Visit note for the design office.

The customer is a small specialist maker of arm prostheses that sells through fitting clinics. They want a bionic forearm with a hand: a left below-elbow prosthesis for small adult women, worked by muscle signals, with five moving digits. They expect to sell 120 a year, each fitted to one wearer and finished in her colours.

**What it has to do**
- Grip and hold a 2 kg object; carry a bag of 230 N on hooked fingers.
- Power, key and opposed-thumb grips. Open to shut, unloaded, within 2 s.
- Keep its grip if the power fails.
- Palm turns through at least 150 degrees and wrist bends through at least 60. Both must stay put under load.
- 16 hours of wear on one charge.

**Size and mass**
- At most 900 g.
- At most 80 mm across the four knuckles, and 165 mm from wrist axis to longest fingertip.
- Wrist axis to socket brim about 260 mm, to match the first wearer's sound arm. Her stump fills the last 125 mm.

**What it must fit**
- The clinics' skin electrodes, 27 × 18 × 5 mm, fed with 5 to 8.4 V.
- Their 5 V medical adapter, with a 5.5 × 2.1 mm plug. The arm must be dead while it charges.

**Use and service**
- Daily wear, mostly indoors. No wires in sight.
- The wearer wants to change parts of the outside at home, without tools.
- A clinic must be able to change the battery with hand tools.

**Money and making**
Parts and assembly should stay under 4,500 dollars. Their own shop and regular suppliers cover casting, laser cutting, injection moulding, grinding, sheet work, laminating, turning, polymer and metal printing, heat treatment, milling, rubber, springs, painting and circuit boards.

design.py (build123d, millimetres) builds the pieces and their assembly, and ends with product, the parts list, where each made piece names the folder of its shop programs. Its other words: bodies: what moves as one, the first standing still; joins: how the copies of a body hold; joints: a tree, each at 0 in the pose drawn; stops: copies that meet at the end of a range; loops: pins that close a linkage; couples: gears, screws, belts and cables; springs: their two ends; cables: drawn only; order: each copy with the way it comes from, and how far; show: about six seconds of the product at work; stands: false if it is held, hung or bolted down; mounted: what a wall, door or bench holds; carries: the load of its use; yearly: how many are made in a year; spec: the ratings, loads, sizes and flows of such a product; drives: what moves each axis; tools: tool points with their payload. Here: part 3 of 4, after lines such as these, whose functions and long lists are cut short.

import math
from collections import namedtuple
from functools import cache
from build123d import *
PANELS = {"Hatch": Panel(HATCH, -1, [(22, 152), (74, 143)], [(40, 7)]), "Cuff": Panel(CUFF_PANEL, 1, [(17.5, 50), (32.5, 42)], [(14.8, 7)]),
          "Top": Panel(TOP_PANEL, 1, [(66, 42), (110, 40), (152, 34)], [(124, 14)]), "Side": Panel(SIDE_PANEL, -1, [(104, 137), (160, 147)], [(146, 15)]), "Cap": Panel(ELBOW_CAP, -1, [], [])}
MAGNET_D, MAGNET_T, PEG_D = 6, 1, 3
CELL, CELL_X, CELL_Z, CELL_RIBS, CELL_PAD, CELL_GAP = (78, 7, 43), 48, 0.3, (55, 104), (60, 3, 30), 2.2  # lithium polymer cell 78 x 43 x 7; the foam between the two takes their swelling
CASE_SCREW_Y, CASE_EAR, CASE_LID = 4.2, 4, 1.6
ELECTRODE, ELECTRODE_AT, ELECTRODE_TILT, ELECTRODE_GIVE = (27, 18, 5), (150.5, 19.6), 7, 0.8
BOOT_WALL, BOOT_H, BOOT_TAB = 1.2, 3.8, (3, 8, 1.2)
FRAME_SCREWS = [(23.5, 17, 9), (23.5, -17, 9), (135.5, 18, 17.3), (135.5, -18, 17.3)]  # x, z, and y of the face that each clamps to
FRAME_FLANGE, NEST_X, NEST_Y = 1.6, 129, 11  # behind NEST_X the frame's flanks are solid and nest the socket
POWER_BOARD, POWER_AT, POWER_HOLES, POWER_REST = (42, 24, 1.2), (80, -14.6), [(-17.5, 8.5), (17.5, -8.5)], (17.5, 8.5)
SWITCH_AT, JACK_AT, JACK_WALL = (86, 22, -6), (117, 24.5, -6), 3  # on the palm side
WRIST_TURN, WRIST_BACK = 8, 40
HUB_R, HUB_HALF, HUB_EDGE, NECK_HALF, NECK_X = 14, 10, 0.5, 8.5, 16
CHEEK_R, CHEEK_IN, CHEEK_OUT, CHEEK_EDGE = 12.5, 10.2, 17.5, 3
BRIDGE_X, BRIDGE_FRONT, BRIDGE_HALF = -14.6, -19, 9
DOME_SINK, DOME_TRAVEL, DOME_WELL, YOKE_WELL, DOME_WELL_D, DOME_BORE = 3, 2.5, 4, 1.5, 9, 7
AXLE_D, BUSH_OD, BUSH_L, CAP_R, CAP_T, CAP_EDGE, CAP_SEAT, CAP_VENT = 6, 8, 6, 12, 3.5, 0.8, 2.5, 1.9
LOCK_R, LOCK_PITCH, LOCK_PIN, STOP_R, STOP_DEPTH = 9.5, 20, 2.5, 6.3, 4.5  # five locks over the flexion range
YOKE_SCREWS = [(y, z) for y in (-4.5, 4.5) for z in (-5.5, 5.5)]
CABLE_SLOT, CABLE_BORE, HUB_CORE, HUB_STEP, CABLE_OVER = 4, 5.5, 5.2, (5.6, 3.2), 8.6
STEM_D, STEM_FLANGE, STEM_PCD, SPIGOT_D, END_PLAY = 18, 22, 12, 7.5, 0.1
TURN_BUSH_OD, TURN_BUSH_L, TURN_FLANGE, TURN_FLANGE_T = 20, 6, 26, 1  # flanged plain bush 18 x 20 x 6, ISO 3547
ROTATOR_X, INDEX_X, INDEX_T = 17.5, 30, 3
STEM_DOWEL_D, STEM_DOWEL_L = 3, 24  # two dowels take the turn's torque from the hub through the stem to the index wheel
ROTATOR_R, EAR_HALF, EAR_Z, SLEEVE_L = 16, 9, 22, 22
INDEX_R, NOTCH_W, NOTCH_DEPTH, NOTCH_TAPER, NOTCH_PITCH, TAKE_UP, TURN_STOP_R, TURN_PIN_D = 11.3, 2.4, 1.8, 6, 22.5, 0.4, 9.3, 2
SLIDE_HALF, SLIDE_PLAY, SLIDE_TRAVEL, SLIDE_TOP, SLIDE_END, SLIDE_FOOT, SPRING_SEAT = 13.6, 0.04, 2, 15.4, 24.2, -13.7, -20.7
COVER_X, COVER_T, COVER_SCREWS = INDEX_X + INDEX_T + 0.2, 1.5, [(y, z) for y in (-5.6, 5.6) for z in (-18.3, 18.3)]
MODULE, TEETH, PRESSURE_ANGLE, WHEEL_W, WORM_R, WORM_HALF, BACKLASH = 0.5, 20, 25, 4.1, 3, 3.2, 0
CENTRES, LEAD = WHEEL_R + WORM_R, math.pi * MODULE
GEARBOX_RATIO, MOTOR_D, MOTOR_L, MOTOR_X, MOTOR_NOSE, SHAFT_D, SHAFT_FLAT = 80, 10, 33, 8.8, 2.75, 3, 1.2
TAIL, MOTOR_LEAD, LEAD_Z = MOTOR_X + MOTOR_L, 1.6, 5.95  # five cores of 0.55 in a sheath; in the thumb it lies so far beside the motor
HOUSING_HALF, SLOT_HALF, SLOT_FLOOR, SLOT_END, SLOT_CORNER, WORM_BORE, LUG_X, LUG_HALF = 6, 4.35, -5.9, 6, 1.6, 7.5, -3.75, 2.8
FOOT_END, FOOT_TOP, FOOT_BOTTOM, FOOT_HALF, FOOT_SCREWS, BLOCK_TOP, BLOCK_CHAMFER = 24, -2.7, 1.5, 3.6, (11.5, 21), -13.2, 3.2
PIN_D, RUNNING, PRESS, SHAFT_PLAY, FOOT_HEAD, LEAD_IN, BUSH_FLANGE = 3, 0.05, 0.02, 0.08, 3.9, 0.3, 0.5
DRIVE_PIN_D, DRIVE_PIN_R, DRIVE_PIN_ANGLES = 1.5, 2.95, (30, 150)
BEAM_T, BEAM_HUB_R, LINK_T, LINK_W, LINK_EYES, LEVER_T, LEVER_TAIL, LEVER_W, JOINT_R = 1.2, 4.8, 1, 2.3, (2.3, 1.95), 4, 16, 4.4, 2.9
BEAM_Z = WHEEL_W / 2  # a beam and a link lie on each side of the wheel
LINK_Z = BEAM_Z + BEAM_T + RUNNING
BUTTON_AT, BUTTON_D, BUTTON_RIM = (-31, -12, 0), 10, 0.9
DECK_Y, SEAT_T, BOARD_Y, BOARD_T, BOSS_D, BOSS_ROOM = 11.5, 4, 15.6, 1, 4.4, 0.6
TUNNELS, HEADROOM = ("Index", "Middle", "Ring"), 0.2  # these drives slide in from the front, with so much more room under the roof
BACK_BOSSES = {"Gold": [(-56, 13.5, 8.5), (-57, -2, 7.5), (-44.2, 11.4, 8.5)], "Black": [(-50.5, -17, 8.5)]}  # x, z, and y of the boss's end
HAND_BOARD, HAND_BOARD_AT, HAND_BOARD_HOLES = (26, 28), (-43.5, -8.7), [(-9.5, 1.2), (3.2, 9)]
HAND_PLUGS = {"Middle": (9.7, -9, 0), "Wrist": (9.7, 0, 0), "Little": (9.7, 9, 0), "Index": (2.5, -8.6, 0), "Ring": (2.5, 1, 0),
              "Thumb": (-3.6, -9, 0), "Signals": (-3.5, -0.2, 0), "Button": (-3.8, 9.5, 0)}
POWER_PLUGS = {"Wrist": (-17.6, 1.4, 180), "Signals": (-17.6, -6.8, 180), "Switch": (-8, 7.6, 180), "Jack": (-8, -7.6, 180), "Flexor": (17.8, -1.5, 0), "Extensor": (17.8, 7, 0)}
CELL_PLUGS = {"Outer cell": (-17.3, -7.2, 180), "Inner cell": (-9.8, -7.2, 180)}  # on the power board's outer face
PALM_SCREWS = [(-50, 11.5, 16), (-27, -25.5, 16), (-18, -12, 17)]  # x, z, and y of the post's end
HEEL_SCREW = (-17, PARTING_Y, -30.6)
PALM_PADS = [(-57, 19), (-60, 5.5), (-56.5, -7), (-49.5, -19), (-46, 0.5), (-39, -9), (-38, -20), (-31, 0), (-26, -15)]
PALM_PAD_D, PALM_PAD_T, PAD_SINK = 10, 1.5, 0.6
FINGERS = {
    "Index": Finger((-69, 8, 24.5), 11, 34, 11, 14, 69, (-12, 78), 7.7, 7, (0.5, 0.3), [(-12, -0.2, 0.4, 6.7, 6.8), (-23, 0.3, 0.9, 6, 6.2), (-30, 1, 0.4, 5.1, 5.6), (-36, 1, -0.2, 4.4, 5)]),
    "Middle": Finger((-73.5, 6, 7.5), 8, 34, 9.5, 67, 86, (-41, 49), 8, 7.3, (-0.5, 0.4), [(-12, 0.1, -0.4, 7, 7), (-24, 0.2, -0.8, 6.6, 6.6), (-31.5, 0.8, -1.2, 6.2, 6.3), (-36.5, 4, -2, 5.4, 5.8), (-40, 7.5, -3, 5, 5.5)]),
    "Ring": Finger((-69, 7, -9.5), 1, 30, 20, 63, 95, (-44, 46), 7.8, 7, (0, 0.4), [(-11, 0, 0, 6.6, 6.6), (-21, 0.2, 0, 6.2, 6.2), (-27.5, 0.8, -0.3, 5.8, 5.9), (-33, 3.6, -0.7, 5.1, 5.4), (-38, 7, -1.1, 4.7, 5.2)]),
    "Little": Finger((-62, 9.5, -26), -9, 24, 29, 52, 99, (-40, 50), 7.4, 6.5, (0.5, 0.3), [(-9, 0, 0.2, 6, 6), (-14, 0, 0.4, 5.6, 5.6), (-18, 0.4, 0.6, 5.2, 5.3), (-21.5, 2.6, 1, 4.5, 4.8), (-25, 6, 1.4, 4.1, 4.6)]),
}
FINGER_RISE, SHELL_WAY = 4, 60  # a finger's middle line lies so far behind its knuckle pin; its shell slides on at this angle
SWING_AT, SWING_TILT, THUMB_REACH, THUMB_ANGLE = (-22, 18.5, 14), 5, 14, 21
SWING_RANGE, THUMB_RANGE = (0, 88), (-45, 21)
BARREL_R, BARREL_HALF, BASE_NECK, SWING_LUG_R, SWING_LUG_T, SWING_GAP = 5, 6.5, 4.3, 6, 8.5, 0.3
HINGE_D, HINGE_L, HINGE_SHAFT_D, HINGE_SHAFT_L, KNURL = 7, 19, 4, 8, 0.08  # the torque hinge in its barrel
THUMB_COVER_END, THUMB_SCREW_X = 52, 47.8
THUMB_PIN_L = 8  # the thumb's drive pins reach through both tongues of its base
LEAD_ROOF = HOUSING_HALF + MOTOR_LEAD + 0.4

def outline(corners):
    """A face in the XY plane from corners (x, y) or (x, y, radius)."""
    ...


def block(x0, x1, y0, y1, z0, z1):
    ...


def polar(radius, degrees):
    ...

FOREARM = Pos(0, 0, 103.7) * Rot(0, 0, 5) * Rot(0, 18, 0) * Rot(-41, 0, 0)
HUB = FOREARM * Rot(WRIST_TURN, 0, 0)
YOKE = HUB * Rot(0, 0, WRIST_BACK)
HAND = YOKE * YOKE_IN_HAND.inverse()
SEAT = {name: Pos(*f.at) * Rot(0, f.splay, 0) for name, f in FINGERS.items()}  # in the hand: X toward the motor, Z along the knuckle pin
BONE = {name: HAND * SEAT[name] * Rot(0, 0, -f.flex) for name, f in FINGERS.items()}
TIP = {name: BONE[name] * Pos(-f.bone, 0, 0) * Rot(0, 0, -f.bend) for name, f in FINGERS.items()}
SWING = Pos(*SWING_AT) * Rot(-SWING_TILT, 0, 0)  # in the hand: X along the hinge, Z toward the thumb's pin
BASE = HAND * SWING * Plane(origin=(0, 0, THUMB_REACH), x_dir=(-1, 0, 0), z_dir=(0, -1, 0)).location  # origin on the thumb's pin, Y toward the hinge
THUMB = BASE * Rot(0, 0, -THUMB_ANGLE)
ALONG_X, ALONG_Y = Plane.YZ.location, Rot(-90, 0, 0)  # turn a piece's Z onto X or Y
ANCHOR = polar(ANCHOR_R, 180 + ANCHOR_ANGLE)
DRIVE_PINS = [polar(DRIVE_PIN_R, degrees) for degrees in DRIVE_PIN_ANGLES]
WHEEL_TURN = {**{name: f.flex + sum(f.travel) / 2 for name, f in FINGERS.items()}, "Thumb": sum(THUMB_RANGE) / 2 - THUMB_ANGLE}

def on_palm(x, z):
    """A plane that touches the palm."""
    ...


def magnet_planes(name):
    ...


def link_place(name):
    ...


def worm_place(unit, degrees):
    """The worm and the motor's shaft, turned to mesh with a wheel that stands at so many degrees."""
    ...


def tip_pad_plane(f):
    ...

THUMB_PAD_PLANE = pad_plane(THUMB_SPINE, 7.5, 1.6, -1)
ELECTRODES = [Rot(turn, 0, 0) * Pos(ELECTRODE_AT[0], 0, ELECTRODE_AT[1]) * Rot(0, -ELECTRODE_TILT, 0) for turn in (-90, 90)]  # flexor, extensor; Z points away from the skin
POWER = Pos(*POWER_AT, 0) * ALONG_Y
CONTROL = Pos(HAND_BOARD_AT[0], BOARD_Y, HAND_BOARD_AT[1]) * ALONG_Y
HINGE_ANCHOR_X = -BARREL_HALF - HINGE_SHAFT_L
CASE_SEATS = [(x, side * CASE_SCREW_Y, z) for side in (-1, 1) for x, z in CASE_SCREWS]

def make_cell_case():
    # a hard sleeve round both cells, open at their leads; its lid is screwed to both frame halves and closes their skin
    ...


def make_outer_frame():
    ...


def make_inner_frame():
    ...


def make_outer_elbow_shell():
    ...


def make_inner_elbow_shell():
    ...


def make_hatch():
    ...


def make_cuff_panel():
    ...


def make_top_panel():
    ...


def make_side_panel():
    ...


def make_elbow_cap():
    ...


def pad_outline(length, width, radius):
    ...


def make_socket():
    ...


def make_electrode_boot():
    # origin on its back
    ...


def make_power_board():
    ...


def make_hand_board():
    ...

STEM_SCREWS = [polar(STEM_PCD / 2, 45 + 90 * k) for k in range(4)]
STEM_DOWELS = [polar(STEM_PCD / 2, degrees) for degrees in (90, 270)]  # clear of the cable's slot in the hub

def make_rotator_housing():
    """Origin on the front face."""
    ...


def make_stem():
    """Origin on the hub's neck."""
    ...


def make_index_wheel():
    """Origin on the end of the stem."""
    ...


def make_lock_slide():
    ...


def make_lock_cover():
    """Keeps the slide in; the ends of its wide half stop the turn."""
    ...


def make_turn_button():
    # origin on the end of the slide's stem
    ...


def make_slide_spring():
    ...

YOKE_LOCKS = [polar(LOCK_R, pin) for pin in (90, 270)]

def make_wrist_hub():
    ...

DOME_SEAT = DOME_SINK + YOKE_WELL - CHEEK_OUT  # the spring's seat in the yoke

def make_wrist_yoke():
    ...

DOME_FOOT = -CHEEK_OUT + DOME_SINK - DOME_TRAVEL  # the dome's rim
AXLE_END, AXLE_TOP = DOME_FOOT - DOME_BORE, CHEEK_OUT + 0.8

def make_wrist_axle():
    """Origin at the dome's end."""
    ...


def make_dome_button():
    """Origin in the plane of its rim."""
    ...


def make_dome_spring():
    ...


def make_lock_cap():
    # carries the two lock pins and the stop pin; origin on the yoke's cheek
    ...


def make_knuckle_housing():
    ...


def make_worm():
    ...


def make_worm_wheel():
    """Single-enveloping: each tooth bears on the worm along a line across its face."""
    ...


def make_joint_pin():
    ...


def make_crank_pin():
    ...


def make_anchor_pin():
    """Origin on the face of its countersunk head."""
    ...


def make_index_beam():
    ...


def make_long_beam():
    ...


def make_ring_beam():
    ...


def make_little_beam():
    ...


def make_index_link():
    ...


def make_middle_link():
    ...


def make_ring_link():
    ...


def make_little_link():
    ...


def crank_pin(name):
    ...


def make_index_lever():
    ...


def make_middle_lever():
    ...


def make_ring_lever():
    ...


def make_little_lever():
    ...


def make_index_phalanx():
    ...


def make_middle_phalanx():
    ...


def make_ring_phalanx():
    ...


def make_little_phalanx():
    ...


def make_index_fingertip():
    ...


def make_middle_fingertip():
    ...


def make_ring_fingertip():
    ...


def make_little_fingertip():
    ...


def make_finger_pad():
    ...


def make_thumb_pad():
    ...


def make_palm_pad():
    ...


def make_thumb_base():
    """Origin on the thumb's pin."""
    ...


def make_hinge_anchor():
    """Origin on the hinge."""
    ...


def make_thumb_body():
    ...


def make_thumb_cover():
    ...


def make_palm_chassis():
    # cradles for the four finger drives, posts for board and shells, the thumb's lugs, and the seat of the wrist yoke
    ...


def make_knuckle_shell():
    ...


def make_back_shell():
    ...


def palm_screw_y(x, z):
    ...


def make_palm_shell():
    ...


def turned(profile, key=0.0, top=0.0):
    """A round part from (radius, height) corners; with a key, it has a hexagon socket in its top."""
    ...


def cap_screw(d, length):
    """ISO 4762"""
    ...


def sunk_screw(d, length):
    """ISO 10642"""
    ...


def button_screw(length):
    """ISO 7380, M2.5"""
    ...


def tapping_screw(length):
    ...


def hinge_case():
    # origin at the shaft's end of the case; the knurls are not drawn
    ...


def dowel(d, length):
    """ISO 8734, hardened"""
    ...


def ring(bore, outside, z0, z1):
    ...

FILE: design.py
def flanged(bore, outside, length, flange, thickness):
    """A plain bush; origin on the flange's outer face."""
    return turned([(bore / 2, 0), (flange / 2, 0), (flange / 2, -thickness), (outside / 2, -thickness), (outside / 2, 0.2 - length), (outside / 2 - 0.2, -length), (bore / 2, -length)])


def insert(d, length):
    return ring(d, d + 1, -length, 0)


def thin_nut():
    """ISO 4035, M8 x 1"""
    with BuildPart() as part:
        with BuildSketch():
            RegularPolygon(6.5, 6, major_radius=False)
            Circle(4, mode=Mode.SUBTRACT)
        extrude(amount=4)
    return part.part


def gearmotor_case():
    """Origin on the face behind its threaded nose; gearbox, motor and encoder follow each other. The lead leaves the middle of the tail, so the case may stop at any angle."""
    r, bore = MOTOR_D / 2, SHAFT_D / 2 + 0.02
    seams = [corner for z in (11, 29) for corner in ((r, z - 0.2), (r - 0.2, z), (r, z + 0.2))]
    with BuildPart() as part:
        add(turned([(0, 3.1), (bore, 3.1), (bore, -MOTOR_NOSE), (4, -MOTOR_NOSE), (4, 0), (r, 0), *seams, (r, MOTOR_L - 0.4), (r - 0.4, MOTOR_L), (0, MOTOR_L)]))
        with Locations((0, r, 6), (0, -r, 6)):  # flats for a 9 mm spanner
            Box(MOTOR_D, 1, 4, mode=Mode.SUBTRACT)
    return part.part


def gearmotor_shaft():
    """The long shaft with a flat and a pilot end, as ordered with the gearmotor; origin in the middle of the worm."""
    with BuildPart() as part:
        add(turned([(0, LUG_X - 2), (0.8, LUG_X - 2), (0.98, LUG_X - 1.8), (0.98, -WORM_HALF), (SHAFT_D / 2, -WORM_HALF), (SHAFT_D / 2, MOTOR_X + 3), (0, MOTOR_X + 3)]))
        add(block(SHAFT_FLAT, 2, -2, 2, -WORM_HALF - 1, WORM_HALF), mode=Mode.SUBTRACT)
    return part.part


CABLE_BEND = (NECK_X ** 2 + CABLE_OVER ** 2) / (4 * CABLE_OVER)  # two arcs take the cable from the neck over the axle
CABLE_SLOPE = math.degrees(math.asin(NECK_X / 2 / CABLE_BEND))


def cable_guard():
    # a length of soft tube on the cable, where it lies in the hub; its free end lifts with the cable but is drawn lying
    rise = lambda degrees: Vector(NECK_X, CABLE_BEND) + Vector(polar(CABLE_BEND, 270 - degrees))
    over = lambda degrees: Vector(0, CABLE_OVER - CABLE_BEND) + Vector(polar(CABLE_BEND, 90 - degrees))
    path = Wire([Edge.make_three_point_arc(rise(35), rise(45), rise(CABLE_SLOPE)), Edge.make_three_point_arc(over(CABLE_SLOPE), over(25), over(0)),
                 Edge.make_line(over(0), over(0) - Vector(6, 0))])
    with BuildPart() as part:
        with BuildSketch(Plane(path @ 0, x_dir=(0, 0, 1), z_dir=path % 0)):
            Circle(CABLE_SLOT / 2 - 0.02)
            Circle(CABLE_SLOT / 2 - 0.5, mode=Mode.SUBTRACT)
        sweep(path=path)
    return part.part


def pouch_cell():
    with BuildPart() as part:
        Box(*CELL, align=(Align.MIN, Align.CENTER, Align.CENTER))
        fillet(part.edges().filter_by(Axis.X), 1.5)
    return part.part


def myo_electrode():
    """Three titanium contacts face the skin."""
    length, width, height = ELECTRODE
    with BuildPart() as part:
        extrude(outline(pad_outline(length, width, 4)), height)
        fillet(part.edges().group_by(Axis.Z)[0], 0.6)
        with BuildSketch():
            with GridLocations(8.5, 0, 3, 1):
                RectangleRounded(5, 11, 1.5)
        extrude(amount=-0.3)
    return part.part


# ======================================================================== Places
DIGITS = [*FINGERS, "Thumb"]
UNIT = {**{name: HAND * SEAT[name] for name in FINGERS}, "Thumb": THUMB}
WHEEL = {name: place * Rot(0, 0, WHEEL_TURN[name]) for name, place in {**BONE, "Thumb": BASE}.items()}
WORM = {name: worm_place(UNIT[name], (FINGERS[name].flex if name in FINGERS else -THUMB_ANGLE) - WHEEL_TURN[name]) for name in DIGITS}
MOTOR = {name: UNIT[name] * Pos(MOTOR_X, -CENTRES, 0) * ALONG_X for name in DIGITS}
BEAM_SIDES, LINK_SIDES, LEVER_Z = (-BEAM_Z - BEAM_T, BEAM_Z), (-LINK_Z - LINK_T, LINK_Z), -LEVER_T / 2
HINGE = HAND * SWING
FLIP = Rot(180, 0, 0)
ON_ARM = lambda x: FOREARM * Pos(x, 0, 0) * ALONG_X
ON_HUB = lambda x: HUB * Pos(x, 0, 0) * ALONG_X
ON_SIDE = lambda x, y, z: FOREARM * Pos(x, y, z) * Rot(-math.copysign(90, y), 0, 0)  # Z points out of the forearm
IN_PALM = lambda x, y, z: HAND * Pos(x, y, z) * ALONG_Y
FRAME_FACES = [(x, side * face, z) for side in (-1, 1) for x, z, face in FRAME_SCREWS]
SOCKET_FACES = [(x, side * face, z) for side in (-1, 1) for x, z, face in FRAME_SCREWS[2:]]
MAGNETS = [(name, FOREARM * plane.location) for name in PANELS for plane in magnet_planes(name)]
BACK_SCREWS = [(name, IN_PALM(x, end + 1.8, z)) for name in BACK_BOSSES for x, z, end in BACK_BOSSES[name]]
PALM_PAD_PLACES = [HAND * on_palm(x, z).location * Pos(0, 0, -PAD_SINK) for x, z in PALM_PADS]

if __name__ == "__main__":
    housing, worm, wheel = make_knuckle_housing(), make_worm(), make_worm_wheel()
    anchor_pin, joint_pin, shoulder_pin = make_anchor_pin(), make_joint_pin(), make_crank_pin()
    finger_pad, palm_pad = make_finger_pad(), make_palm_pad()
    magnet, tapper = turned([(0, 0), (MAGNET_D / 2, 0), (MAGNET_D / 2, MAGNET_T), (0, MAGNET_T)]), tapping_screw(6.5)
    assembly = Compound(children=[
        FOREARM * make_socket(),  # Socket-1
        FOREARM * make_outer_frame(),  # Outer frame-1
        FOREARM * make_inner_frame(),  # Inner frame-1
        FOREARM * make_outer_elbow_shell(),  # Outer elbow shell-1
        FOREARM * make_inner_elbow_shell(),  # Inner elbow shell-1
        FOREARM * make_hatch(),  # Hatch-1
        FOREARM * make_cuff_panel(),  # Cuff panel-1
        FOREARM * make_top_panel(),  # Top panel-1
        FOREARM * make_side_panel(),  # Side panel-1
        FOREARM * make_elbow_cap(),  # Elbow cap-1
        *[place * Pos(0, 0, -MAGNET_T) * magnet for _, place in MAGNETS],  # Frame magnet
        *[place * magnet for _, place in MAGNETS],  # Panel magnet
        *[ON_SIDE(*at) * Pos(0, 0, FRAME_FLANGE) * button_screw(5) for at in FRAME_FACES],  # Frame screw
        *[ON_SIDE(*at) * insert(2.5, 4) for at in SOCKET_FACES],  # Socket insert
        *[FOREARM * place * myo_electrode() for place in ELECTRODES],  # Electrode
        *[FOREARM * place * Pos(0, 0, BOOT_H) * FLIP * make_electrode_boot() for place in ELECTRODES],  # Electrode boot
        FOREARM * make_cell_case(),  # Cell case-1
        *[FOREARM * Pos(at) * insert(2, 3) for at in CASE_SEATS],  # Case insert
        *[FOREARM * Pos(at) * Pos(0, 0, CASE_LID) * sunk_screw(2, 6) for at in CASE_SEATS],  # Case screw
        *[FOREARM * Pos(CELL_X, side * (CELL[1] + CELL_GAP) / 2, CELL_Z) * pouch_cell() for side in (-1, 1)],  # Cell
        FOREARM * Pos(CELL_X + CELL[0] / 2, 0, CELL_Z) * Box(*CELL_PAD),  # Cell pad-1
        FOREARM * POWER * make_power_board(),  # Power board-1

        *[FOREARM * POWER * Pos(at) * insert(2, 3) for at in POWER_HOLES],  # Board insert
        *[FOREARM * POWER * Pos(*at, POWER_BOARD[2]) * cap_screw(2, 4) for at in POWER_HOLES],  # Power board screw
        ON_SIDE(*SWITCH_AT) * turned([(0, -11), (5, -11), (5, 0), (6, 0), (6, 1), (4, 1.2), (3.8, 2), (0, 2.2)]),  # Power switch-1
        ON_SIDE(*JACK_AT) * turned([(0, -13), (3.25, -13), (3.25, -8), (4, -8), (4, 0), (5, 0), (5, 2), (2.8, 2), (2.8, -7), (1, -7), (1, 0), (0, 0)]),  # Charging jack-1
        ON_SIDE(*JACK_AT) * Pos(0, 0, -JACK_WALL - 4) * thin_nut(),  # Jack nut-1
        ON_ARM(ROTATOR_X) * make_rotator_housing(),  # Rotator housing-1
        *[place * flanged(STEM_D, TURN_BUSH_OD + PRESS, TURN_BUSH_L, TURN_FLANGE, TURN_FLANGE_T) for place in (ON_ARM(ROTATOR_X) * FLIP, ON_ARM(INDEX_X))],  # Turn bush
        ON_HUB(NECK_X) * make_stem(),  # Stem-1
        ON_ARM(INDEX_X) * make_index_wheel(),  # Index wheel-1
        ON_HUB(INDEX_X + INDEX_T + 1.3) * ring(CABLE_BORE - 1, CABLE_BORE - 0.05, -SLEEVE_L, 0),  # Cable sleeve-1
        HUB * cable_guard(),  # Cable guard-1
        ON_ARM(INDEX_X) * Pos(0, TURN_STOP_R) * ring(1.2, TURN_PIN_D, 0, 5),  # Turn stop pin-1
        *[ON_HUB(INDEX_X + INDEX_T) * Pos(at) * cap_screw(2.5, 22) for at in STEM_SCREWS],  # Stem screw
        *[ON_HUB(INDEX_X + INDEX_T - STEM_DOWEL_L) * Pos(at) * dowel(STEM_DOWEL_D, STEM_DOWEL_L) for at in STEM_DOWELS],  # Stem dowel
        ON_ARM(INDEX_X) * make_lock_slide(),  # Lock slide-1
        FOREARM * Pos(INDEX_X + INDEX_T / 2 + 0.1, 0, SPRING_SEAT) * make_slide_spring(),  # Slide spring-1
        ON_ARM(COVER_X) * make_lock_cover(),  # Lock cover-1
        *[ON_ARM(COVER_X + COVER_T) * Pos(at) * cap_screw(2, 5) for at in COVER_SCREWS],  # Cover screw
        FOREARM * Pos(INDEX_X + INDEX_T / 2, 0, SLIDE_END) * make_turn_button(),  # Turn button-1
        HUB * make_wrist_hub(),  # Wrist hub-1
        *[HUB * Pos(0, 0, z) * ring(AXLE_D, BUSH_OD + PRESS, 0, BUSH_L) for z in (-HUB_HALF, HUB_HALF - BUSH_L)],  # Wrist bush
        YOKE * make_wrist_yoke(),  # Wrist yoke-1
        YOKE * Pos(-STOP_R, 0, HUB_HALF - STOP_DEPTH + 0.5) * dowel(LOCK_PIN, 14),  # Wrist stop pin-1
        YOKE * Pos(0, 0, AXLE_END) * make_wrist_axle(),  # Wrist axle-1
        YOKE * Pos(0, 0, DOME_FOOT) * FLIP * make_dome_button(),  # Dome button-1
        YOKE * Pos(0, 0, DOME_FOOT - DOME_WELL) * make_dome_spring(),  # Dome spring-1
        YOKE * Pos(0, 0, CHEEK_OUT) * make_lock_cap(),  # Lock cap-1
        *[YOKE * Pos(*at, HUB_HALF - 2) * dowel(LOCK_PIN, 12) for at in YOKE_LOCKS],  # Lock pin
        YOKE * Pos(0, 0, CHEEK_OUT + CAP_T) * sunk_screw(3, 8),  # Cap screw-1
        *[YOKE * Pos(BRIDGE_X, y, z) * ALONG_X * sunk_screw(3, 10) for y, z in YOKE_SCREWS],  # Yoke screw
        *[YOKE * Pos(BRIDGE_FRONT, y, z) * ALONG_X * insert(3, 5) for y, z in YOKE_SCREWS],  # Yoke insert
        HAND * make_palm_chassis(),  # Palm chassis-1
        HAND * make_back_shell(),  # Back shell-1
        HAND * make_knuckle_shell(),  # Knuckle shell-1
        HAND * make_palm_shell(),  # Palm shell-1
        *[place * tapper for _, place in BACK_SCREWS],  # Back screw
        HAND * Pos(HEEL_SCREW) * FLIP * tapper,  # Heel screw-1
        *[IN_PALM(x, end, z) * insert(2, 3) for x, z, end in PALM_SCREWS],  # Palm insert
        *[IN_PALM(x, palm_screw_y(x, z), z) * sunk_screw(2, 6) for x, z, _ in PALM_SCREWS],  # Palm screw
        *[place * palm_pad for place in PALM_PAD_PLACES],  # Palm pad
        HAND * Pos(BUTTON_AT) * ALONG_Y * turned([(0, -0.6), (4.2, -0.4), (BUTTON_D / 2, 0.2), (BUTTON_D / 2, 3), (0, 3)]),  # Grip button-1
        HAND * CONTROL * make_hand_board(),  # Hand board-1
        *[HAND * CONTROL * Pos(*at, BOARD_T) * tapper for at in HAND_BOARD_HOLES],  # Hand board screw
        *[UNIT[name] * housing for name in DIGITS],  # Knuckle housing
        *[MOTOR[name] * gearmotor_case() for name in DIGITS],  # Gearmotor
        *[WORM[name] * gearmotor_shaft() for name in DIGITS],  # Gearmotor shaft
        *[WORM[name] * worm for name in DIGITS],  # Worm
        *[MOTOR[name] * ring(SHAFT_D + 0.04, 6, -MOTOR_NOSE - 2.8, -MOTOR_NOSE) for name in DIGITS],  # Thrust bearing
        *[MOTOR[name] * Pos(0, 0, LUG_X + BUSH_FLANGE - MOTOR_X) * flanged(2, 3 + PRESS, 2.5, 5, BUSH_FLANGE) for name in DIGITS],  # Worm bush
        *[WHEEL[name] * wheel for name in DIGITS],  # Worm wheel
        *[WHEEL[name] * Pos(at) * ring(0.8, DRIVE_PIN_D, -3, 3) for name in FINGERS for at in DRIVE_PINS],  # Drive pin
        *[WHEEL["Thumb"] * Pos(at) * ring(0.8, DRIVE_PIN_D, -THUMB_PIN_L / 2, THUMB_PIN_L / 2) for at in DRIVE_PINS],  # Thumb drive pin
        *[UNIT[name] * Pos(0, 0, -HOUSING_HALF) * dowel(PIN_D, 2 * HOUSING_HALF) for name in DIGITS],  # Knuckle pin
        *[UNIT[name] * Pos(x, FOOT_HEAD, 0) * ALONG_Y * sunk_screw(2, 6) for name in DIGITS for x in FOOT_SCREWS],  # Foot screw
        *[UNIT[name] * Pos(ANCHOR) * side * Pos(0, 0, HOUSING_HALF) * anchor_pin for name in FINGERS for side in (FLIP, Pos())],  # Anchor pin
        *[TIP[name] * Pos(crank_pin(name)) * shoulder_pin for name in FINGERS],  # Crank pin
        *[TIP[name] * joint_pin for name in FINGERS],  # Joint pin
        *[BONE["Index"] * Pos(0, 0, z) * make_index_beam() for z in BEAM_SIDES],  # Index beam
        *[BONE["Middle"] * Pos(0, 0, z) * make_long_beam() for z in BEAM_SIDES],  # Long beam
        *[BONE["Ring"] * Pos(0, 0, z) * make_ring_beam() for z in BEAM_SIDES],  # Ring beam
        *[BONE["Little"] * Pos(0, 0, z) * make_little_beam() for z in BEAM_SIDES],  # Little beam
        *[link_place("Index") * Pos(0, 0, z) * make_index_link() for z in LINK_SIDES],  # Index link
        *[link_place("Middle") * Pos(0, 0, z) * make_middle_link() for z in LINK_SIDES],  # Middle link
        *[link_place("Ring") * Pos(0, 0, z) * make_ring_link() for z in LINK_SIDES],  # Ring link
        *[link_place("Little") * Pos(0, 0, z) * make_little_link() for z in LINK_SIDES],  # Little link
        TIP["Index"] * Pos(0, 0, LEVER_Z) * make_index_lever(),  # Index lever-1
        TIP["Middle"] * Pos(0, 0, LEVER_Z) * make_middle_lever(),  # Middle lever-1
        TIP["Ring"] * Pos(0, 0, LEVER_Z) * make_ring_lever(),  # Ring lever-1
        TIP["Little"] * Pos(0, 0, LEVER_Z) * make_little_lever(),  # Little lever-1
        BONE["Index"] * make_index_phalanx(),  # Index phalanx-1
        BONE["Middle"] * make_middle_phalanx(),  # Middle phalanx-1
        BONE["Ring"] * make_ring_phalanx(),  # Ring phalanx-1
        BONE["Little"] * make_little_phalanx(),  # Little phalanx-1
        TIP["Index"] * make_index_fingertip(),  # Index fingertip-1
        TIP["Middle"] * make_middle_fingertip(),  # Middle fingertip-1
        TIP["Ring"] * make_ring_fingertip(),  # Ring fingertip-1
        TIP["Little"] * make_little_fingertip(),  # Little fingertip-1
        *[TIP[name] * tip_pad_plane(f).location * finger_pad for name, f in FINGERS.items()],  # Finger pad
        BASE * make_thumb_base(),  # Thumb base-1
        THUMB * make_thumb_body(),  # Thumb body-1
        THUMB * make_thumb_cover(),  # Thumb cover-1
        THUMB * Pos(THUMB_SCREW_X, -6, 0) * ALONG_Y * tapper,  # Thumb screw-1
        THUMB * THUMB_PAD_PLANE.location * make_thumb_pad(),  # Thumb pad-1
        HINGE * ALONG_X * Pos(0, 0, -BARREL_HALF) * hinge_case(),  # Swing hinge-1
        HINGE * ALONG_X * Pos(0, 0, -BARREL_HALF - HINGE_SHAFT_L) * dowel(HINGE_SHAFT_D, HINGE_SHAFT_L + 10),  # Swing hinge shaft-1
        HINGE * ALONG_X * Pos(0, 0, HINGE_ANCHOR_X) * make_hinge_anchor(),  # Hinge anchor-1
    ])


# ======================================================================== The product
def point(place, x=0, y=0, z=0):
    return list((place * Pos(x, y, z)).position)


def way(place, x=0, y=0, z=0):
    return list(((place * Pos(x, y, z)).position - place.position).normalized())


def copies(name, count, first=1):
    return [f"{name}-{k}" for k in range(first, first + count)]


def put(names, place=None, towards=(0, 0, 1), travel=30):
    """A step of assembly: the copies come from a direction given in a place's own axes."""
    step = {"put": [names] if isinstance(names, str) else names}
    return step if place is None else {**step, "from": way(place, *towards), "travel": travel}


def group(name, *steps):
    return {"group": name, "steps": list(steps)}


def joint(name, on, moves, place, axis=(0, 0, 1), kind="hinge", **more):
    return {"name": name, "type": kind, "on": on, "moves": moves, "at": point(place), "axis": way(place, *axis), **more}


def made(name, material, finish, **more):
    return {name: {"folder": name.lower().replace(" ", "_"), "material": material, "finish": finish, **more}}


def hard_pin(d, length):
    return {"bought": f"hardened stainless dowel pin {d} x {length}", "finish": STEEL, "material": "stainless steel 420", "grams": round(0.006 * d * d * length, 2)}


def spring_pin(d, length):
    return {"bought": f"stainless spring pin ISO 8752 {d} x {length}", "finish": STEEL, "material": "stainless spring steel 301", "grams": round(0.004 * d * d * length, 2)}


def tapped(d, pitch, place, depth):
    return {"male": False, "d": d, "pitch": pitch, "from": point(place), "to": point(place, 0, 0, -depth)}


X, Y, Z, NX, NY, NZ = (1, 0, 0), (0, 1, 0), (0, 0, 1), (-1, 0, 0), (0, -1, 0), (0, 0, -1)
GOLD, BLACK, ANODISED, STEEL = "#d2b565 paint", "#1c1c1e paint", "#161618 anodised aluminium", "stainless steel"
ALLOY = "aluminium 7075-T6"
GEARMOTOR = f"coreless DC gear motor 10 mm, 7.4 V 2 W, with {GEARBOX_RATIO}:1 planetary gearbox, Hall encoder and axial lead"
TORQUE_HINGE = "constant-torque hinge insert 0.8 N m, knurled case 7 x 19, knurled shaft 4 x 8"
NUMBER = {name: k + 1 for k, name in enumerate(DIGITS)}
BEAMS = {"Index": copies("Index beam", 2), "Middle": copies("Long beam", 2), "Ring": copies("Ring beam", 2), "Little": copies("Little beam", 2), "Thumb": ["Thumb base-1"]}
PANEL_COPY = {"Hatch": "Hatch-1", "Cuff": "Cuff panel-1", "Top": "Top panel-1", "Side": "Side panel-1"}
own = lambda name, *pieces: [f"{piece}-{NUMBER[name]}" for piece in pieces]
pair = lambda name, piece: copies(piece, 2, 2 * NUMBER[name] - 1)
stator = lambda name: own(name, "Knuckle housing", "Gearmotor", "Thrust bearing", "Worm bush", "Knuckle pin") + pair(name, "Foot screw")
drive_pins = lambda name: copies("Thumb drive pin", 2) if name == "Thumb" else pair(name, "Drive pin")
bone = lambda name: [*BEAMS[name], *own(name, "Worm wheel"), *drive_pins(name)]
links = lambda name: copies(f"{name} link", 2)
carrier = lambda name: "thumb" if name == "Thumb" else "hand"
knuckle = lambda name: "thumb flexion" if name == "Thumb" else f"{name.lower()} knuckle"


def drive_steps(name, *skeleton):
    """Builds a drive unit with the skeleton that it turns."""
    low, unit = name.lower(), UNIT[name]
    return [put(own(name, "Knuckle housing")), put(own(name, "Worm bush"), unit, X, 35),
            group(f"{low} motor", put(own(name, "Gearmotor", "Gearmotor shaft")), put(own(name, "Thrust bearing"), unit, NX, 16), put(own(name, "Worm"), unit, NX, 14)),
            put(f"@{low} motor", unit, X, 35), group(f"{low} bone", *skeleton), put(f"@{low} bone", unit, Y, 25), put(own(name, "Knuckle pin"), unit, Z, 16)]


def finger_steps(name):
    """The skeleton is stacked from one side, each plate down to a shoulder."""
    low, unit = name.lower(), UNIT[name]
    stack = [own(name, "Crank pin"), BEAMS[name][0], own(name, "Joint pin"), f"{name} lever-1", own(name, "Worm wheel"), BEAMS[name][1], pair(name, "Drive pin"), links(name)[1]]
    return [group(f"{low} drive", *drive_steps(name, put(links(name)[0]), *(put(each, unit, Z, 12) for each in stack)),
                  *(put(each, unit, side, 8) for each, side in zip(pair(name, "Anchor pin"), (NZ, Z)))),
            put(f"@{low} drive", *((unit, NX) if name in TUNNELS else (HAND, NY)), 60), put(pair(name, "Foot screw"), HAND, Y, 25)]


def shell_steps(name):
    return [put(f"{name} phalanx-1", BONE[name], (*polar(-1, SHELL_WAY), 0), 60),
            put(f"{name} fingertip-1", TIP[name], NX, 30), put(own(name, "Finger pad"), TIP[name] * tip_pad_plane(FINGERS[name]).location, Z, 8)]


def magnet_steps(piece, panel=None):
    return [put(f"{piece}-{k + 1}", place, Z if panel is None else NZ, 8) for k, (name, place) in enumerate(MAGNETS) if panel in (None, name)]


def via(body, place, at, towards):
    return [body, point(place, *at), way(place, *towards)]


def plug(name, into, lift=0.8):
    """Where a lead meets its plug on a board."""
    body, place, height, (u, v, degrees) = {"hand": ("hand", HAND * CONTROL, BOARD_T + lift, HAND_PLUGS.get(name)), "forearm": ("forearm", FOREARM * POWER, POWER_BOARD[2] + lift, POWER_PLUGS.get(name)),
                                            "window": ("forearm", FOREARM * POWER, -lift, CELL_PLUGS.get(name))}[into]
    return via(body, place * Pos(u, v, height) * Rot(0, 0, degrees), (0, 0, 0), NX)


def lead(d, *through):
    return {"d": d, "finish": "black rubber", "through": list(through)}


def twin(d, place, *through):
    """Two leads that lie side by side along a place's Z."""
    shift = Vector(way(place, *Z)) * (d / 2 + 0.02)
    return [lead(d, *([body, list(Vector(at) + shift * side), towards] for body, at, towards in through)) for side in (-1, 1)]


in_arm = lambda at, towards: via("forearm", FOREARM, at, towards)
in_hand = lambda at, towards: via("hand", HAND, at, towards)
motor_tail = lambda name: via(carrier(name), UNIT[name], (TAIL, -CENTRES, 0), X)
backward = lambda body, at, towards: [body, at, [-v for v in towards]]
HOOK_LOAD = 230
FIST = dict(zip(map(knuckle, FINGERS), (55, 24, 38, 42)))
OPEN = {knuckle(name): f.travel[0] for name, f in FINGERS.items()}

product = {
    "name": "Bionic forearm prosthetic hand",
    "yearly": 120,
    "pieces": {
        **made("Socket", "PA12", "#101012 paint"),
        **{k: v for name in ("Outer frame", "Inner frame", "Outer elbow shell", "Inner elbow shell", "Hatch", "Cuff panel", "Back shell", "Palm shell", "Index phalanx",
                             "Index fingertip", "Thumb body", "Thumb cover") for k, v in made(name, "PA12", GOLD).items()},
        **{k: v for name in ("Top panel", "Side panel", "Elbow cap", "Knuckle shell", "Palm chassis", "Turn button",
                             *(f"{f} {part}" for f in ("Middle", "Ring", "Little") for part in ("phalanx", "fingertip"))) for k, v in made(name, "PA12", BLACK).items()},
        **made("Cell case", "PA12", "white plastic"),
        **made("Electrode boot", "rubber EPDM", "black rubber"),
        **made("Power board", "FR4", "green plastic"),
        **made("Hand board", "FR4", "green plastic"),
        **made("Rotator housing", ALLOY, ANODISED, threads=[*(tapped(2, 0.4, Pos(*at, COVER_X - ROTATOR_X), 4) for at in COVER_SCREWS), *(
            tapped(2.5, 0.45, Pos(side * face, z, x - ROTATOR_X) * Rot(0, side * 90, 0), 4.5) for x, z, face in FRAME_SCREWS[:2] for side in (1, -1))]),
        **made("Stem", "stainless steel 303", STEEL),
        **made("Index wheel", "stainless steel 420", STEEL),
        **made("Lock slide", "stainless steel 420", STEEL),
        **made("Lock cover", "stainless steel 304", STEEL),
        **made("Slide spring", "stainless steel 304", STEEL),
        **made("Dome spring", "stainless steel 304", STEEL),
        **made("Wrist hub", ALLOY, ANODISED, threads=[tapped(2.5, 0.45, Pos(NECK_X, *at) * ALONG_X, 6) for at in STEM_SCREWS]),
        **made("Wrist yoke", ALLOY, ANODISED),
        **made("Wrist axle", "stainless steel 303", STEEL, threads=[tapped(3, 0.5, Pos(0, 0, AXLE_TOP - AXLE_END), 6)]),
        **made("Dome button", ALLOY, ANODISED),
        **made("Lock cap", ALLOY, ANODISED),
        **made("Knuckle housing", ALLOY, ANODISED, threads=[tapped(8, 0.5, Pos(MOTOR_X, -CENTRES, 0) * ALONG_X, 3),
                                                           *(tapped(2, 0.4, Pos(x, FOOT_BOTTOM, 0) * ALONG_Y, FOOT_BOTTOM - FOOT_TOP) for x in FOOT_SCREWS)]),
        **made("Worm", "stainless steel 420", STEEL),
        **made("Worm wheel", "case-hardening steel 16MnCr5", "steel"),
        **{k: v for name in ("Joint pin", "Crank pin", "Anchor pin") for k, v in made(name, "stainless steel 420", STEEL).items()},
        **made("Hinge anchor", "stainless steel 304", STEEL),
        **made("Thumb base", ALLOY, ANODISED),
        **{k: v for f in FINGERS for k, v in made(f"{f} lever", "phosphor bronze", "bronze").items()},
        **{k: v for name in ("Index beam", "Long beam", "Ring beam", "Little beam", *(f"{f} link" for f in FINGERS)) for k, v in made(name, "stainless spring steel 301", STEEL).items()},
        **{k: v for name in ("Finger pad", "Thumb pad", "Palm pad") for k, v in made(name, "rubber NBR", "black rubber").items()},
        # Screws are stainless A2. Every metric thread, the gearmotors' noses too, goes in with a medium thread lock.
        "Frame magnet": {"bought": "MAGNET 6x1"}, "Panel magnet": {"bought": "MAGNET 6x1"},
        "Frame screw": {"bought": "ISO7380 M2.5x5", "finish": STEEL}, "Socket insert": {"bought": "INSERT M2.5x4"},
        "Electrode": {"bought": "myoelectric electrode with amplifier, 27 x 18 x 5, 5 to 8.4 V", "finish": "black plastic", "material": "ABS", "grams": 3.5},
        "Cell": {"bought": "lithium polymer cell 3.7 V 2200 mAh, 78 x 43 x 7, with protection circuit and thermistor", "finish": "aluminium", "material": "aluminium", "grams": 45},
        "Cell pad": {"bought": "self-adhesive foam pad 60 x 30 x 3", "finish": "black rubber", "material": "foam", "grams": 0.6},
        "Case insert": {"bought": "INSERT M2x3"}, "Case screw": {"bought": "ISO10642 M2x6", "finish": STEEL},
        "Board insert": {"bought": "INSERT M2x3"}, "Power board screw": {"bought": "ISO4762 M2x4", "finish": STEEL}, "Hand board screw": {"bought": "TAPPING 2.2x6.5", "finish": STEEL},
        "Power switch": {"bought": "sealed latching push switch 10 mm, 24 V 3 A", "finish": "black plastic", "material": "PA6", "grams": 3},
        "Charging jack": {"bought": "JACK 5.5x2.1"}, "Jack nut": {"bought": "ISO4035 M8x1"},  # the jack has three lugs: a plug lifts the third off the sleeve
        "Turn bush": {"bought": "self-lubricating polymer flanged bush ISO 3547, 18 x 20 x 6, flange 26 x 1, 80 MPa", "finish": "black plastic", "material": "PA6-GF30", "grams": 0.8},
        "Stem dowel": hard_pin(STEM_DOWEL_D, STEM_DOWEL_L),  # its holes are reamed through wheel, stem and hub together, before the wheel is hardened
        "Turn stop pin": spring_pin(2, 5), "Stem screw": {"bought": "ISO4762 M2.5x22", "finish": STEEL}, "Cover screw": {"bought": "ISO4762 M2x5", "finish": STEEL},
        "Cable sleeve": {"bought": "nylon cable bush 5.5 x 4.5 x 22", "finish": "white plastic", "material": "PA6", "grams": 0.2},
        "Cable guard": {"bought": "silicone tube 4 x 3, 19 long", "finish": "black rubber", "material": "silicone", "grams": 0.1},
        "Wrist bush": {"bought": "sintered bronze bush 6 x 8 x 6", "finish": "bronze", "material": "sintered bronze", "grams": 0.9},
        "Wrist stop pin": hard_pin(2.5, 14), "Lock pin": hard_pin(2.5, 12), "Cap screw": {"bought": "ISO10642 M3x8", "finish": STEEL},
        "Yoke screw": {"bought": "ISO10642 M3x10", "finish": STEEL}, "Yoke insert": {"bought": "INSERT M3x5"},
        "Back screw": {"bought": "TAPPING 2.2x6.5", "finish": STEEL}, "Heel screw": {"bought": "TAPPING 2.2x6.5", "finish": GOLD}, "Thumb screw": {"bought": "TAPPING 2.2x6.5", "finish": STEEL},
        "Palm insert": {"bought": "INSERT M2x3"}, "Palm screw": {"bought": "ISO10642 M2x6", "finish": STEEL},
        "Grip button": {"bought": "sealed tactile push button 10 mm, 12 V 50 mA", "finish": "black plastic", "material": "PA6", "grams": 0.5},
        "Gearmotor": {"bought": GEARMOTOR, "finish": "steel", "material": "steel", "grams": 13.5,
                      "threads": [{"male": True, "d": 8, "pitch": 0.5, "from": [0, 0, 0], "to": [0, 0, -MOTOR_NOSE]}]},
        "Gearmotor shaft": {"bought": GEARMOTOR, "finish": "steel", "material": "steel", "grams": 0.8},
        "Thrust bearing": {"bought": "thrust ball bearing F3-6M, 3 x 6 x 2.8", "finish": "steel", "material": "steel", "grams": 0.3},
        "Worm bush": {"bought": "sintered bronze flanged bush 2 x 3 x 2.5, flange 5 x 0.5", "finish": "bronze", "material": "sintered bronze", "grams": 0.11},
        "Drive pin": spring_pin(1.5, 6), "Thumb drive pin": spring_pin(DRIVE_PIN_D, THUMB_PIN_L),
        # The pins are martensitic, 52 HRC, in bronze levers and hard-rolled beams and links. Pivots, worms and locks get a molybdenum disulphide grease.
        "Knuckle pin": hard_pin(PIN_D, 2 * HOUSING_HALF),
        "Foot screw": {"bought": "ISO10642 M2x6", "finish": STEEL},
        "Swing hinge": {"bought": TORQUE_HINGE, "finish": STEEL, "material": "stainless steel", "grams": 4},
        "Swing hinge shaft": {"bought": TORQUE_HINGE, "finish": STEEL, "material": "stainless steel", "grams": 1.8},
    },
    "bodies": {
        "forearm": ["Socket-1"],
        "turn lock": ["Lock slide-1", "Turn button-1"],
        "wrist": ["Wrist hub-1", "Stem-1", "Index wheel-1", "Turn stop pin-1", *copies("Stem screw", 4), *copies("Stem dowel", 2), "Cable sleeve-1", "Cable guard-1", *copies("Wrist bush", 2)],
        "wrist lock": ["Wrist axle-1", "Dome button-1", "Lock cap-1", "Cap screw-1", *copies("Lock pin", 2), "Wrist stop pin-1"],
        "hand": ["Wrist yoke-1", "Dome spring-1", *copies("Yoke screw", 4), *copies("Yoke insert", 4), "Palm chassis-1", "Back shell-1", "Knuckle shell-1", "Palm shell-1",
                 *copies("Back screw", len(BACK_SCREWS)), "Heel screw-1", *copies("Palm insert", 3), *copies("Palm screw", 3), *copies("Palm pad", len(PALM_PADS)), "Grip button-1",
                 "Hand board-1", *copies("Hand board screw", 2), *copies("Anchor pin", 8), "Swing hinge shaft-1", "Hinge anchor-1",
                 *(copy for name in FINGERS for copy in stator(name))],
        **{name.lower(): [*bone(name), f"{name} phalanx-1", *own(name, "Joint pin")] for name in FINGERS},
        **{f"{name.lower()} tip": [f"{name} lever-1", f"{name} fingertip-1", *own(name, "Finger pad")] for name in FINGERS},
        **{f"{name.lower()} link": [*links(name), *own(name, "Crank pin")] for name in FINGERS},
        "thumb base": [*bone("Thumb"), "Swing hinge-1"],
        "thumb": [*stator("Thumb"), "Thumb body-1", "Thumb cover-1", "Thumb screw-1", "Thumb pad-1"],
        **{f"{name.lower()} worm": own(name, "Worm", "Gearmotor shaft") for name in DIGITS},
    },

    "joins": [
        ["Outer elbow shell-1", "Socket-1", "glue"], ["Inner elbow shell-1", "Socket-1", "glue"],
        *(["Elbow cap-1", f"{side} elbow shell-1", "glue"] for side in ("Outer", "Inner")),
        *(join for k, (name, _) in enumerate(MAGNETS) for join in (
            [f"Frame magnet-{k + 1}", ("Inner frame-1", "Outer frame-1")[k % 2], "glue"], [f"Panel magnet-{k + 1}", PANEL_COPY[name], "glue"],
            [f"Panel magnet-{k + 1}", f"Frame magnet-{k + 1}", "magnet"])),
        *([copy, "Socket-1", "press"] for copy in copies("Socket insert", 4)),  # all inserts are knurled and melted in
        *([f"Electrode boot-{k}", other, "glue"] for k in (1, 2) for other in ("Socket-1", f"Electrode-{k}")),  # a new electrode comes with its boot
        *([copy, f"{half} frame-1", "press"] for half, first in (("Outer", 1), ("Inner", 3)) for copy in copies("Case insert", 2, first)),
        *([copy, "Outer frame-1", "press"] for copy in copies("Board insert", 2)),
        ["Cell pad-1", "Cell-1", "glue"], ["Power switch-1", "Inner frame-1", "glue"], ["Turn button-1", "Lock slide-1", "glue"],
        *([copy, "Rotator housing-1", "press"] for copy in copies("Turn bush", 2)),
        *([copy, other, "press"] for copy in copies("Stem dowel", 2) for other in ("Wrist hub-1", "Stem-1", "Index wheel-1")),
        ["Turn stop pin-1", "Index wheel-1", "press"], ["Cable sleeve-1", "Stem-1", "glue"], ["Cable guard-1", "Wrist hub-1", "glue"], ["Dome button-1", "Wrist axle-1", "glue"],
        *([copy, "Wrist hub-1", "press"] for copy in copies("Wrist bush", 2)),
        *([copy, "Lock cap-1", "press"] for copy in [*copies("Lock pin", 2), "Wrist stop pin-1"]),
        *([copy, "Palm chassis-1", "press"] for copy in copies("Yoke insert", 4) + copies("Palm insert", 3)),
        ["Swing hinge-1", "Thumb base-1", "press"], ["Swing hinge shaft-1", "Hinge anchor-1", "press"], ["Hinge anchor-1", "Palm chassis-1", "glue"],
        *([copy, "Palm shell-1", "glue"] for copy in copies("Palm pad", len(PALM_PADS))),
        ["Grip button-1", "Back shell-1", "glue"], ["Thumb pad-1", "Thumb body-1", "glue"],
        *([*own(name, piece, "Knuckle housing"), "press"] for name in DIGITS for piece in ("Worm bush", "Knuckle pin")),
        *([pin, other, "press"] for name in DIGITS for pin in drive_pins(name) for other in (*BEAMS[name], *own(name, "Worm wheel"))),
        *(join for name in FINGERS for join in (
            *([each, *own(name, "Knuckle housing"), "press"] for each in pair(name, "Anchor pin")), *([*own(name, "Crank pin"), each, "press"] for each in links(name)),
            *([*own(name, "Joint pin"), each, "press"] for each in BEAMS[name]), *([f"{name} phalanx-1", each, "glue"] for each in BEAMS[name]),
            [f"{name} fingertip-1", f"{name} lever-1", "glue"], [*own(name, "Finger pad"), f"{name} fingertip-1", "glue"])),
    ],
    "joints": [
        joint("turn release", "forearm", "turn lock", FOREARM * Pos(INDEX_X, 0, 0), NZ, "slide", range=[0, SLIDE_TRAVEL]),
        # the wrist stays only at its locks: nine in the turn, five in the flexion
        joint("wrist turn", "forearm", "wrist", HUB, X, range=[-90, 90], after={"turn release": SLIDE_TRAVEL}, holds_by=["Lock slide-1", "Index wheel-1"]),
        joint("wrist flexion", "wrist", "hand", HUB, NZ, range=[0, 2 * WRIST_BACK], after={"wrist release": DOME_TRAVEL}, holds_by=["Lock pin-1", "Wrist hub-1"]),
        joint("wrist release", "hand", "wrist lock", YOKE, Z, "slide", range=[0, DOME_TRAVEL]),
        joint("thumb swing", "hand", "thumb base", HINGE, NX, range=list(SWING_RANGE), holds_by=["Swing hinge-1", "Swing hinge shaft-1"]),
        joint("thumb flexion", "thumb base", "thumb", BASE, Z, range=list(THUMB_RANGE)),
        *(each for name, f in FINGERS.items() for low in [name.lower()] for each in (
            # the fingers run at any setting of the wrist, which stays locked meanwhile
            joint(knuckle(name), "hand", low, UNIT[name], NZ, range=list(f.travel), after={"wrist flexion": 0, "wrist turn": 0}),
            joint(f"{low} middle joint", low, f"{low} tip", TIP[name], NZ),
            joint(f"{low} link", "hand", f"{low} link", link_place(name), NZ))),
        *(joint(f"{name.lower()} worm", carrier(name), f"{name.lower()} worm", WORM[name]) for name in DIGITS),
    ],
    "loops": [{"between": [f"{name.lower()} link", f"{name.lower()} tip"], "at": point(TIP[name], *crank_pin(name)), "axis": way(TIP[name], *Z)} for name in FINGERS],
    "couples": [{"follows": f"{name.lower()} worm", "drive": knuckle(name), "ratio": TEETH, "between": own(name, "Worm", "Worm wheel")} for name in DIGITS],
    "stops": [
        {"joint": "turn release", "at": 0, "between": ["Lock slide-1", "Index wheel-1"]}, {"joint": "turn release", "at": SLIDE_TRAVEL, "between": ["Lock slide-1", "Rotator housing-1"]},
        *({"joint": "wrist turn", "at": at, "between": ["Turn stop pin-1", "Lock cover-1"]} for at in (-90, 90)),
        *({"joint": "wrist flexion", "at": at, "between": ["Wrist stop pin-1", "Wrist hub-1"]} for at in (0, 2 * WRIST_BACK)),
        {"joint": "wrist release", "at": 0, "between": ["Lock cap-1", "Wrist yoke-1"]}, {"joint": "wrist release", "at": DOME_TRAVEL, "between": ["Dome button-1", "Wrist yoke-1"]},
        *({"joint": "thumb swing", "at": at, "between": ["Thumb base-1", "Palm chassis-1"]} for at in SWING_RANGE),
        *({"joint": knuckle(name), "at": at, "between": [BEAMS[name][0], *own(name, "Knuckle housing")]} for name, f in FINGERS.items() for at in f.travel),
        {"joint": "thumb flexion", "at": THUMB_RANGE[0], "between": ["Thumb base-1", *own("Thumb", "Knuckle housing")]},
    ],
    "springs": [
        {"copy": "Slide spring-1", "from": ["forearm", point(FOREARM, INDEX_X + INDEX_T / 2 + 0.1, 0, SPRING_SEAT)], "to": ["turn lock", point(FOREARM, INDEX_X + INDEX_T / 2 + 0.1, 0, SLIDE_FOOT)]},
        {"copy": "Dome spring-1", "from": ["wrist lock", point(YOKE, 0, 0, DOME_FOOT - DOME_WELL)], "to": ["hand", point(YOKE, 0, 0, DOME_SEAT)]},
    ],
    # The motor: 17000 rpm free, 6.8 ohms, 4.15 mN m an ampere; 1.2 mN m rated, 3.4 at the driver's limit. The gearbox passes 0.7, the 20:1 worm 0.4.
    # There is no brake: the worm, with its lead of 4.8 degrees, holds without current
    "drives": [{"joint": knuckle(name), "by": own(name, "Gearmotor", "Gearmotor shaft"), "rated": 0.53, "peak": 1.5, "speed": 60, "brake": True} for name in DIGITS],
    "tools": [{"on": "Palm shell-1", "at": point(HAND, -47, 22, -5), "payload_kg": 2}],
    # Rails: 7.4 V, 5 A from the two cells in series, through the fuse and the transistor on the power board, along two pairs of the wrist cable to the hand board;
    #   3.3 V, 150 mA from the hand board's regulator for the controller and the five encoders; 5 V, 1 A from a medical mains adapter at the jack to the power board's charger,
    #   which balances the two cells and stops outside 0 to 60 C by the inner cell's thermistor.
    # Each gearmotor hangs on one bridge of three DRV8833 (limit 0.83 A, 4.2 A for all five); its lead also brings its encoder to the controller, which reads each bridge's shunt.
    # At power-on the wearer's first "open" runs each digit to its stop at 0.2 A, and every full opening sets its count to zero again; a grip ends at a set current.
    # The electrodes take 7.4 V at the power board; their signals and their own ground go along the wrist cable to the controller. The grip button has its own two leads to it.
    # The buzzer on the power board tells the grip and warns of low cells; below 6.6 V the hand only opens.
    # The wrist cable's supply plugs are Molex Pico-EZmate and its signal plugs JST ACH, so that they cannot be swapped.
    # The wrist cable has eight cores, and gets its second pair of plugs after it is threaded. Switch, jack and electrodes are plugged in while the frame's halves lie side by side;
    #   the cells last, through the window. The wrist cable has 20 to spare, in a loop ahead of the cells, and the thumb's lead 12 for its swing, in the palm;
    #   all are drawn by their shortest way, and the cores of a cell, the switch or the jack as two
    # The power switch, and a plug in the jack, open the transistor and cut all drives and the electrodes; the worms then hold the grip.
    "cables": [
        lead(2.8, backward(*plug("Wrist", "forearm", 1.45)), in_arm((50, -12.2, -1), NX), in_arm((46, -11, -0.8), (-1, 0.6, 0)), via("wrist", HUB, (33, 0, 0), NX), via("wrist", HUB, (NECK_X, 0, 0), NX),
             via("wrist", HUB, (NECK_X / 2, CABLE_OVER / 2, 0), (*polar(1, 180 - CABLE_SLOPE), 0)), via("wrist", HUB, (0, CABLE_OVER, 0), NX), via("wrist", HUB, (-6, CABLE_OVER, 0), NX),
             via("hand", YOKE, (-16.8, 12.9, 0), (-1, 0.2, 0)), in_hand((-29.5, 18.05, -8.2), (-1, 0, -0.2)), plug("Wrist", "hand", 1.45)),
        lead(1.4, backward(*plug("Wrist", "forearm")), in_arm((58.5, -12.6, 2.7), Z), plug("Signals", "forearm")[:2] + [way(FOREARM, *X)]),
        lead(1.4, backward(*plug("Wrist", "hand")), in_hand((-31, 18.4, -7.4), Y), in_hand((-38, 19, -8.5), NX), plug("Signals", "hand")),
        *twin(1, FOREARM, in_arm((CELL_X, -4.6, 10), NX), in_arm((45, -8, 12), (0, -1, 0.4)), in_arm((46, -11.6, 17.5), (0.3, -0.8, 0.5)), in_arm((52, -16.2, 12), (1, -0.4, -1)),
              in_arm((56.5, -18.3, 8), (1, 0, -0.3)), plug("Outer cell", "window")),
        *twin(1, FOREARM, in_arm((CELL_X, 4.6, 10), NX), in_arm((44, 0, 12), NY), in_arm((45.5, -9.6, 15), (0.2, -0.7, 0.7)), in_arm((47.5, -11.6, 18.6), (0.8, -0.5, 0)), in_arm((53.5, -15.6, 14), (1, -0.5, -1)),
              in_arm((62, -17.6, 8.5), X), plug("Inner cell", "window")),
        *twin(1, FOREARM, in_arm((SWITCH_AT[0] - 5, 12.5, SWITCH_AT[2]), NX), in_arm((48, 10.6, -6.5), NX), in_arm((41, 0, -6.5), NY), in_arm((48, -10.4, -6.5), X), in_arm((65, -10.4, -6.5), X), plug("Switch", "forearm")),
        *twin(1, FOREARM, in_arm((JACK_AT[0] - 3.25, 12.5, JACK_AT[2]), NX), in_arm((92, 10.6, 2), NX), in_arm((48, 10.6, 2), NX), in_arm((42, 0, 4.5), NY), in_arm((48, -10.2, 2), X),
              in_arm((58, -10.3, 2), X), plug("Jack", "forearm")),
        lead(1.2, via("forearm", FOREARM * ELECTRODES[0], (-ELECTRODE[0] / 2, 0, 4.5), NX), in_arm((128.4, 20.5, 1), (-1, -0.8, 0.5)), in_arm((128.2, 13, 11), (0, -1, 0.5)), in_arm((128.2, -8, 12.5), NY),
             in_arm((122, -12, 9), (-1, 0, -0.5)), in_arm((CELL_RIBS[1] + 2, -12.4, 2), NX), plug("Flexor", "forearm")),
        lead(1.2, via("forearm", FOREARM * ELECTRODES[1], (-ELECTRODE[0] / 2, 0, 4.5), NX), in_arm((127, -21.5, 0), (-1, 0.3, 0)), in_arm((CELL_RIBS[1] + 2, -12.6, -7), NX), plug("Extensor", "forearm")),
        lead(MOTOR_LEAD, motor_tail("Index"), in_hand((-25.8, 0, 13.5), NZ), in_hand((-28.3, 0, 8), (-0.4, 0, -1)), in_hand((-30.4, 5, 3.6), Y), in_hand((-29.2, 15, 2), Y), in_hand((-32.5, 19.1, 1.2), NX), plug("Index", "hand")),
        lead(MOTOR_LEAD, motor_tail("Middle"), in_hand((-29, 2, 0.3), Y), in_hand((-28.2, 14.5, 0.3), Y), in_hand((-30.7, 17.55, 0.3), NX), plug("Middle", "hand")),
        lead(MOTOR_LEAD, motor_tail("Ring"), via("hand", UNIT["Ring"], (TAIL + 1.7, 3 - CENTRES, 0), Y), in_hand((-25.6, 12.5, -10.3), Y), in_hand((-32.5, 19.1, -11.5), NX), plug("Ring", "hand")),
        lead(MOTOR_LEAD, motor_tail("Little"), via("hand", UNIT["Little"], (TAIL + 1.7, 3 - CENTRES, 0), Y), in_hand((-19.3, 12, -19.2), Y), plug("Little", "hand")),
        # the thumb's lead crosses its flexion axis and wraps round its hinge on the back side, away from what the hand grips
        lead(MOTOR_LEAD, motor_tail("Thumb"), via("thumb", THUMB, (TAIL + 2, -CENTRES, 2.8), Z), via("thumb", THUMB, (TAIL - 1, -CENTRES, LEAD_Z), NX), via("thumb", THUMB, (27, -CENTRES, LEAD_Z), NX),
             via("thumb", THUMB, (16, -4.3, LEAD_ROOF - 1.2), (-1, 0.3, 0.05)), via("thumb", THUMB, (8, -3, LEAD_ROOF - 1), (-1, 0.15, 0)), via("thumb base", BASE, (0.8, 8, LEAD_ROOF - 1.1), (0.15, 1, 0)),
             via("hand", HINGE, (-3.6, -6.5, -1), (-0.3, 0, -1)), in_hand((-27, 11.8, 7.5), (-0.15, 0.1, -1)), in_hand((-28.5, 16, 4), (-0.4, 1, -0.1)), in_hand((-33, 19.1, 4), NX), in_hand((-41, 19.1, 2.8), NX), plug("Thumb", "hand")),
        *twin(0.7, HAND, in_hand((BUTTON_AT[0] + 1.5, BUTTON_AT[1] + 3, -1), Y), in_hand((-28, 0, -1.8), Y), in_hand((-28, 15, -2.2), Y), in_hand((-32.5, 19.2, -3.3), NX), in_hand((-41, 19.2, -11), (-1, 0, -1.2)), plug("Button", "hand")),
    ],
    "order": [
        group("rotator", put("Rotator housing-1"), put("Turn bush-1", HUB, NX, 10), put("Turn bush-2", HUB, X, 15),
              put("Stem-1", HUB, NX, 25),
              group("hub", put("Wrist hub-1"), put("Wrist bush-1", HUB, NZ, 12), put("Wrist bush-2", HUB, Z, 12)), put("@hub", HUB, NX, 15),
              group("index", put("Index wheel-1"), put("Turn stop pin-1", HUB, X, 10)), put("@index", HUB, X, 15), put(copies("Stem dowel", 2), HUB, X, 30), put(copies("Stem screw", 4), HUB, X, 30),
              put("Cable sleeve-1", HUB, X, 25), put("Cable guard-1", HUB, Y, 20),
              put("Lock slide-1", HUB, X, 15), put("Slide spring-1", HUB, X, 15), put("Lock cover-1", HUB, X, 15), put(copies("Cover screw", 4), HUB, X, 15)),
        group("outer half", put("Outer frame-1"), put(copies("Case insert", 2), FOREARM, Z, 20), put(copies("Board insert", 2), FOREARM, Y, 30),
              put("Power board-1", FOREARM, Y, 30), put(copies("Power board screw", 2), FOREARM, Y, 30)),
        group("inner half", put("Inner frame-1"), put(copies("Case insert", 2, 3), FOREARM, Z, 20),
              put("Power switch-1", FOREARM, Y, 25), put("Charging jack-1", FOREARM, Y, 25), put("Jack nut-1", FOREARM, NY, 35)),
        put("Socket-1"), put(copies("Socket insert", 2), FOREARM, NY, 25), put(copies("Socket insert", 2, 3), FOREARM, Y, 25),
        *(step for k, place in enumerate(ELECTRODES, 1) for step in (
            group(f"electrode {k}", put(f"Electrode boot-{k}"), put(f"Electrode-{k}", FOREARM * place, Z, 10)), put(f"@electrode {k}", FOREARM * place, Z, 20))),
        put("Outer elbow shell-1", FOREARM, NY, 50), put("Inner elbow shell-1", FOREARM, Y, 50), put("Elbow cap-1", FOREARM, NZ, 40),
        put("@outer half", FOREARM, NY, 50), put("@rotator", FOREARM, Y, 60), put(copies("Frame screw", 4), FOREARM, NY, 30),
        put("@inner half", FOREARM, Y, 50), put(copies("Frame screw", 4, 5), FOREARM, Y, 30),
        put("Turn button-1", FOREARM, Z, 20), *magnet_steps("Frame magnet"),
        group("cassette", put("Cell case-1"), group("pack", put("Cell-1"), put("Cell pad-1", FOREARM, Y, 10), put("Cell-2", FOREARM, Y, 20)), put("@pack", FOREARM, NX, 95)),
        put("@cassette", FOREARM, Z, 70), put(copies("Case screw", 4), FOREARM, Z, 20),
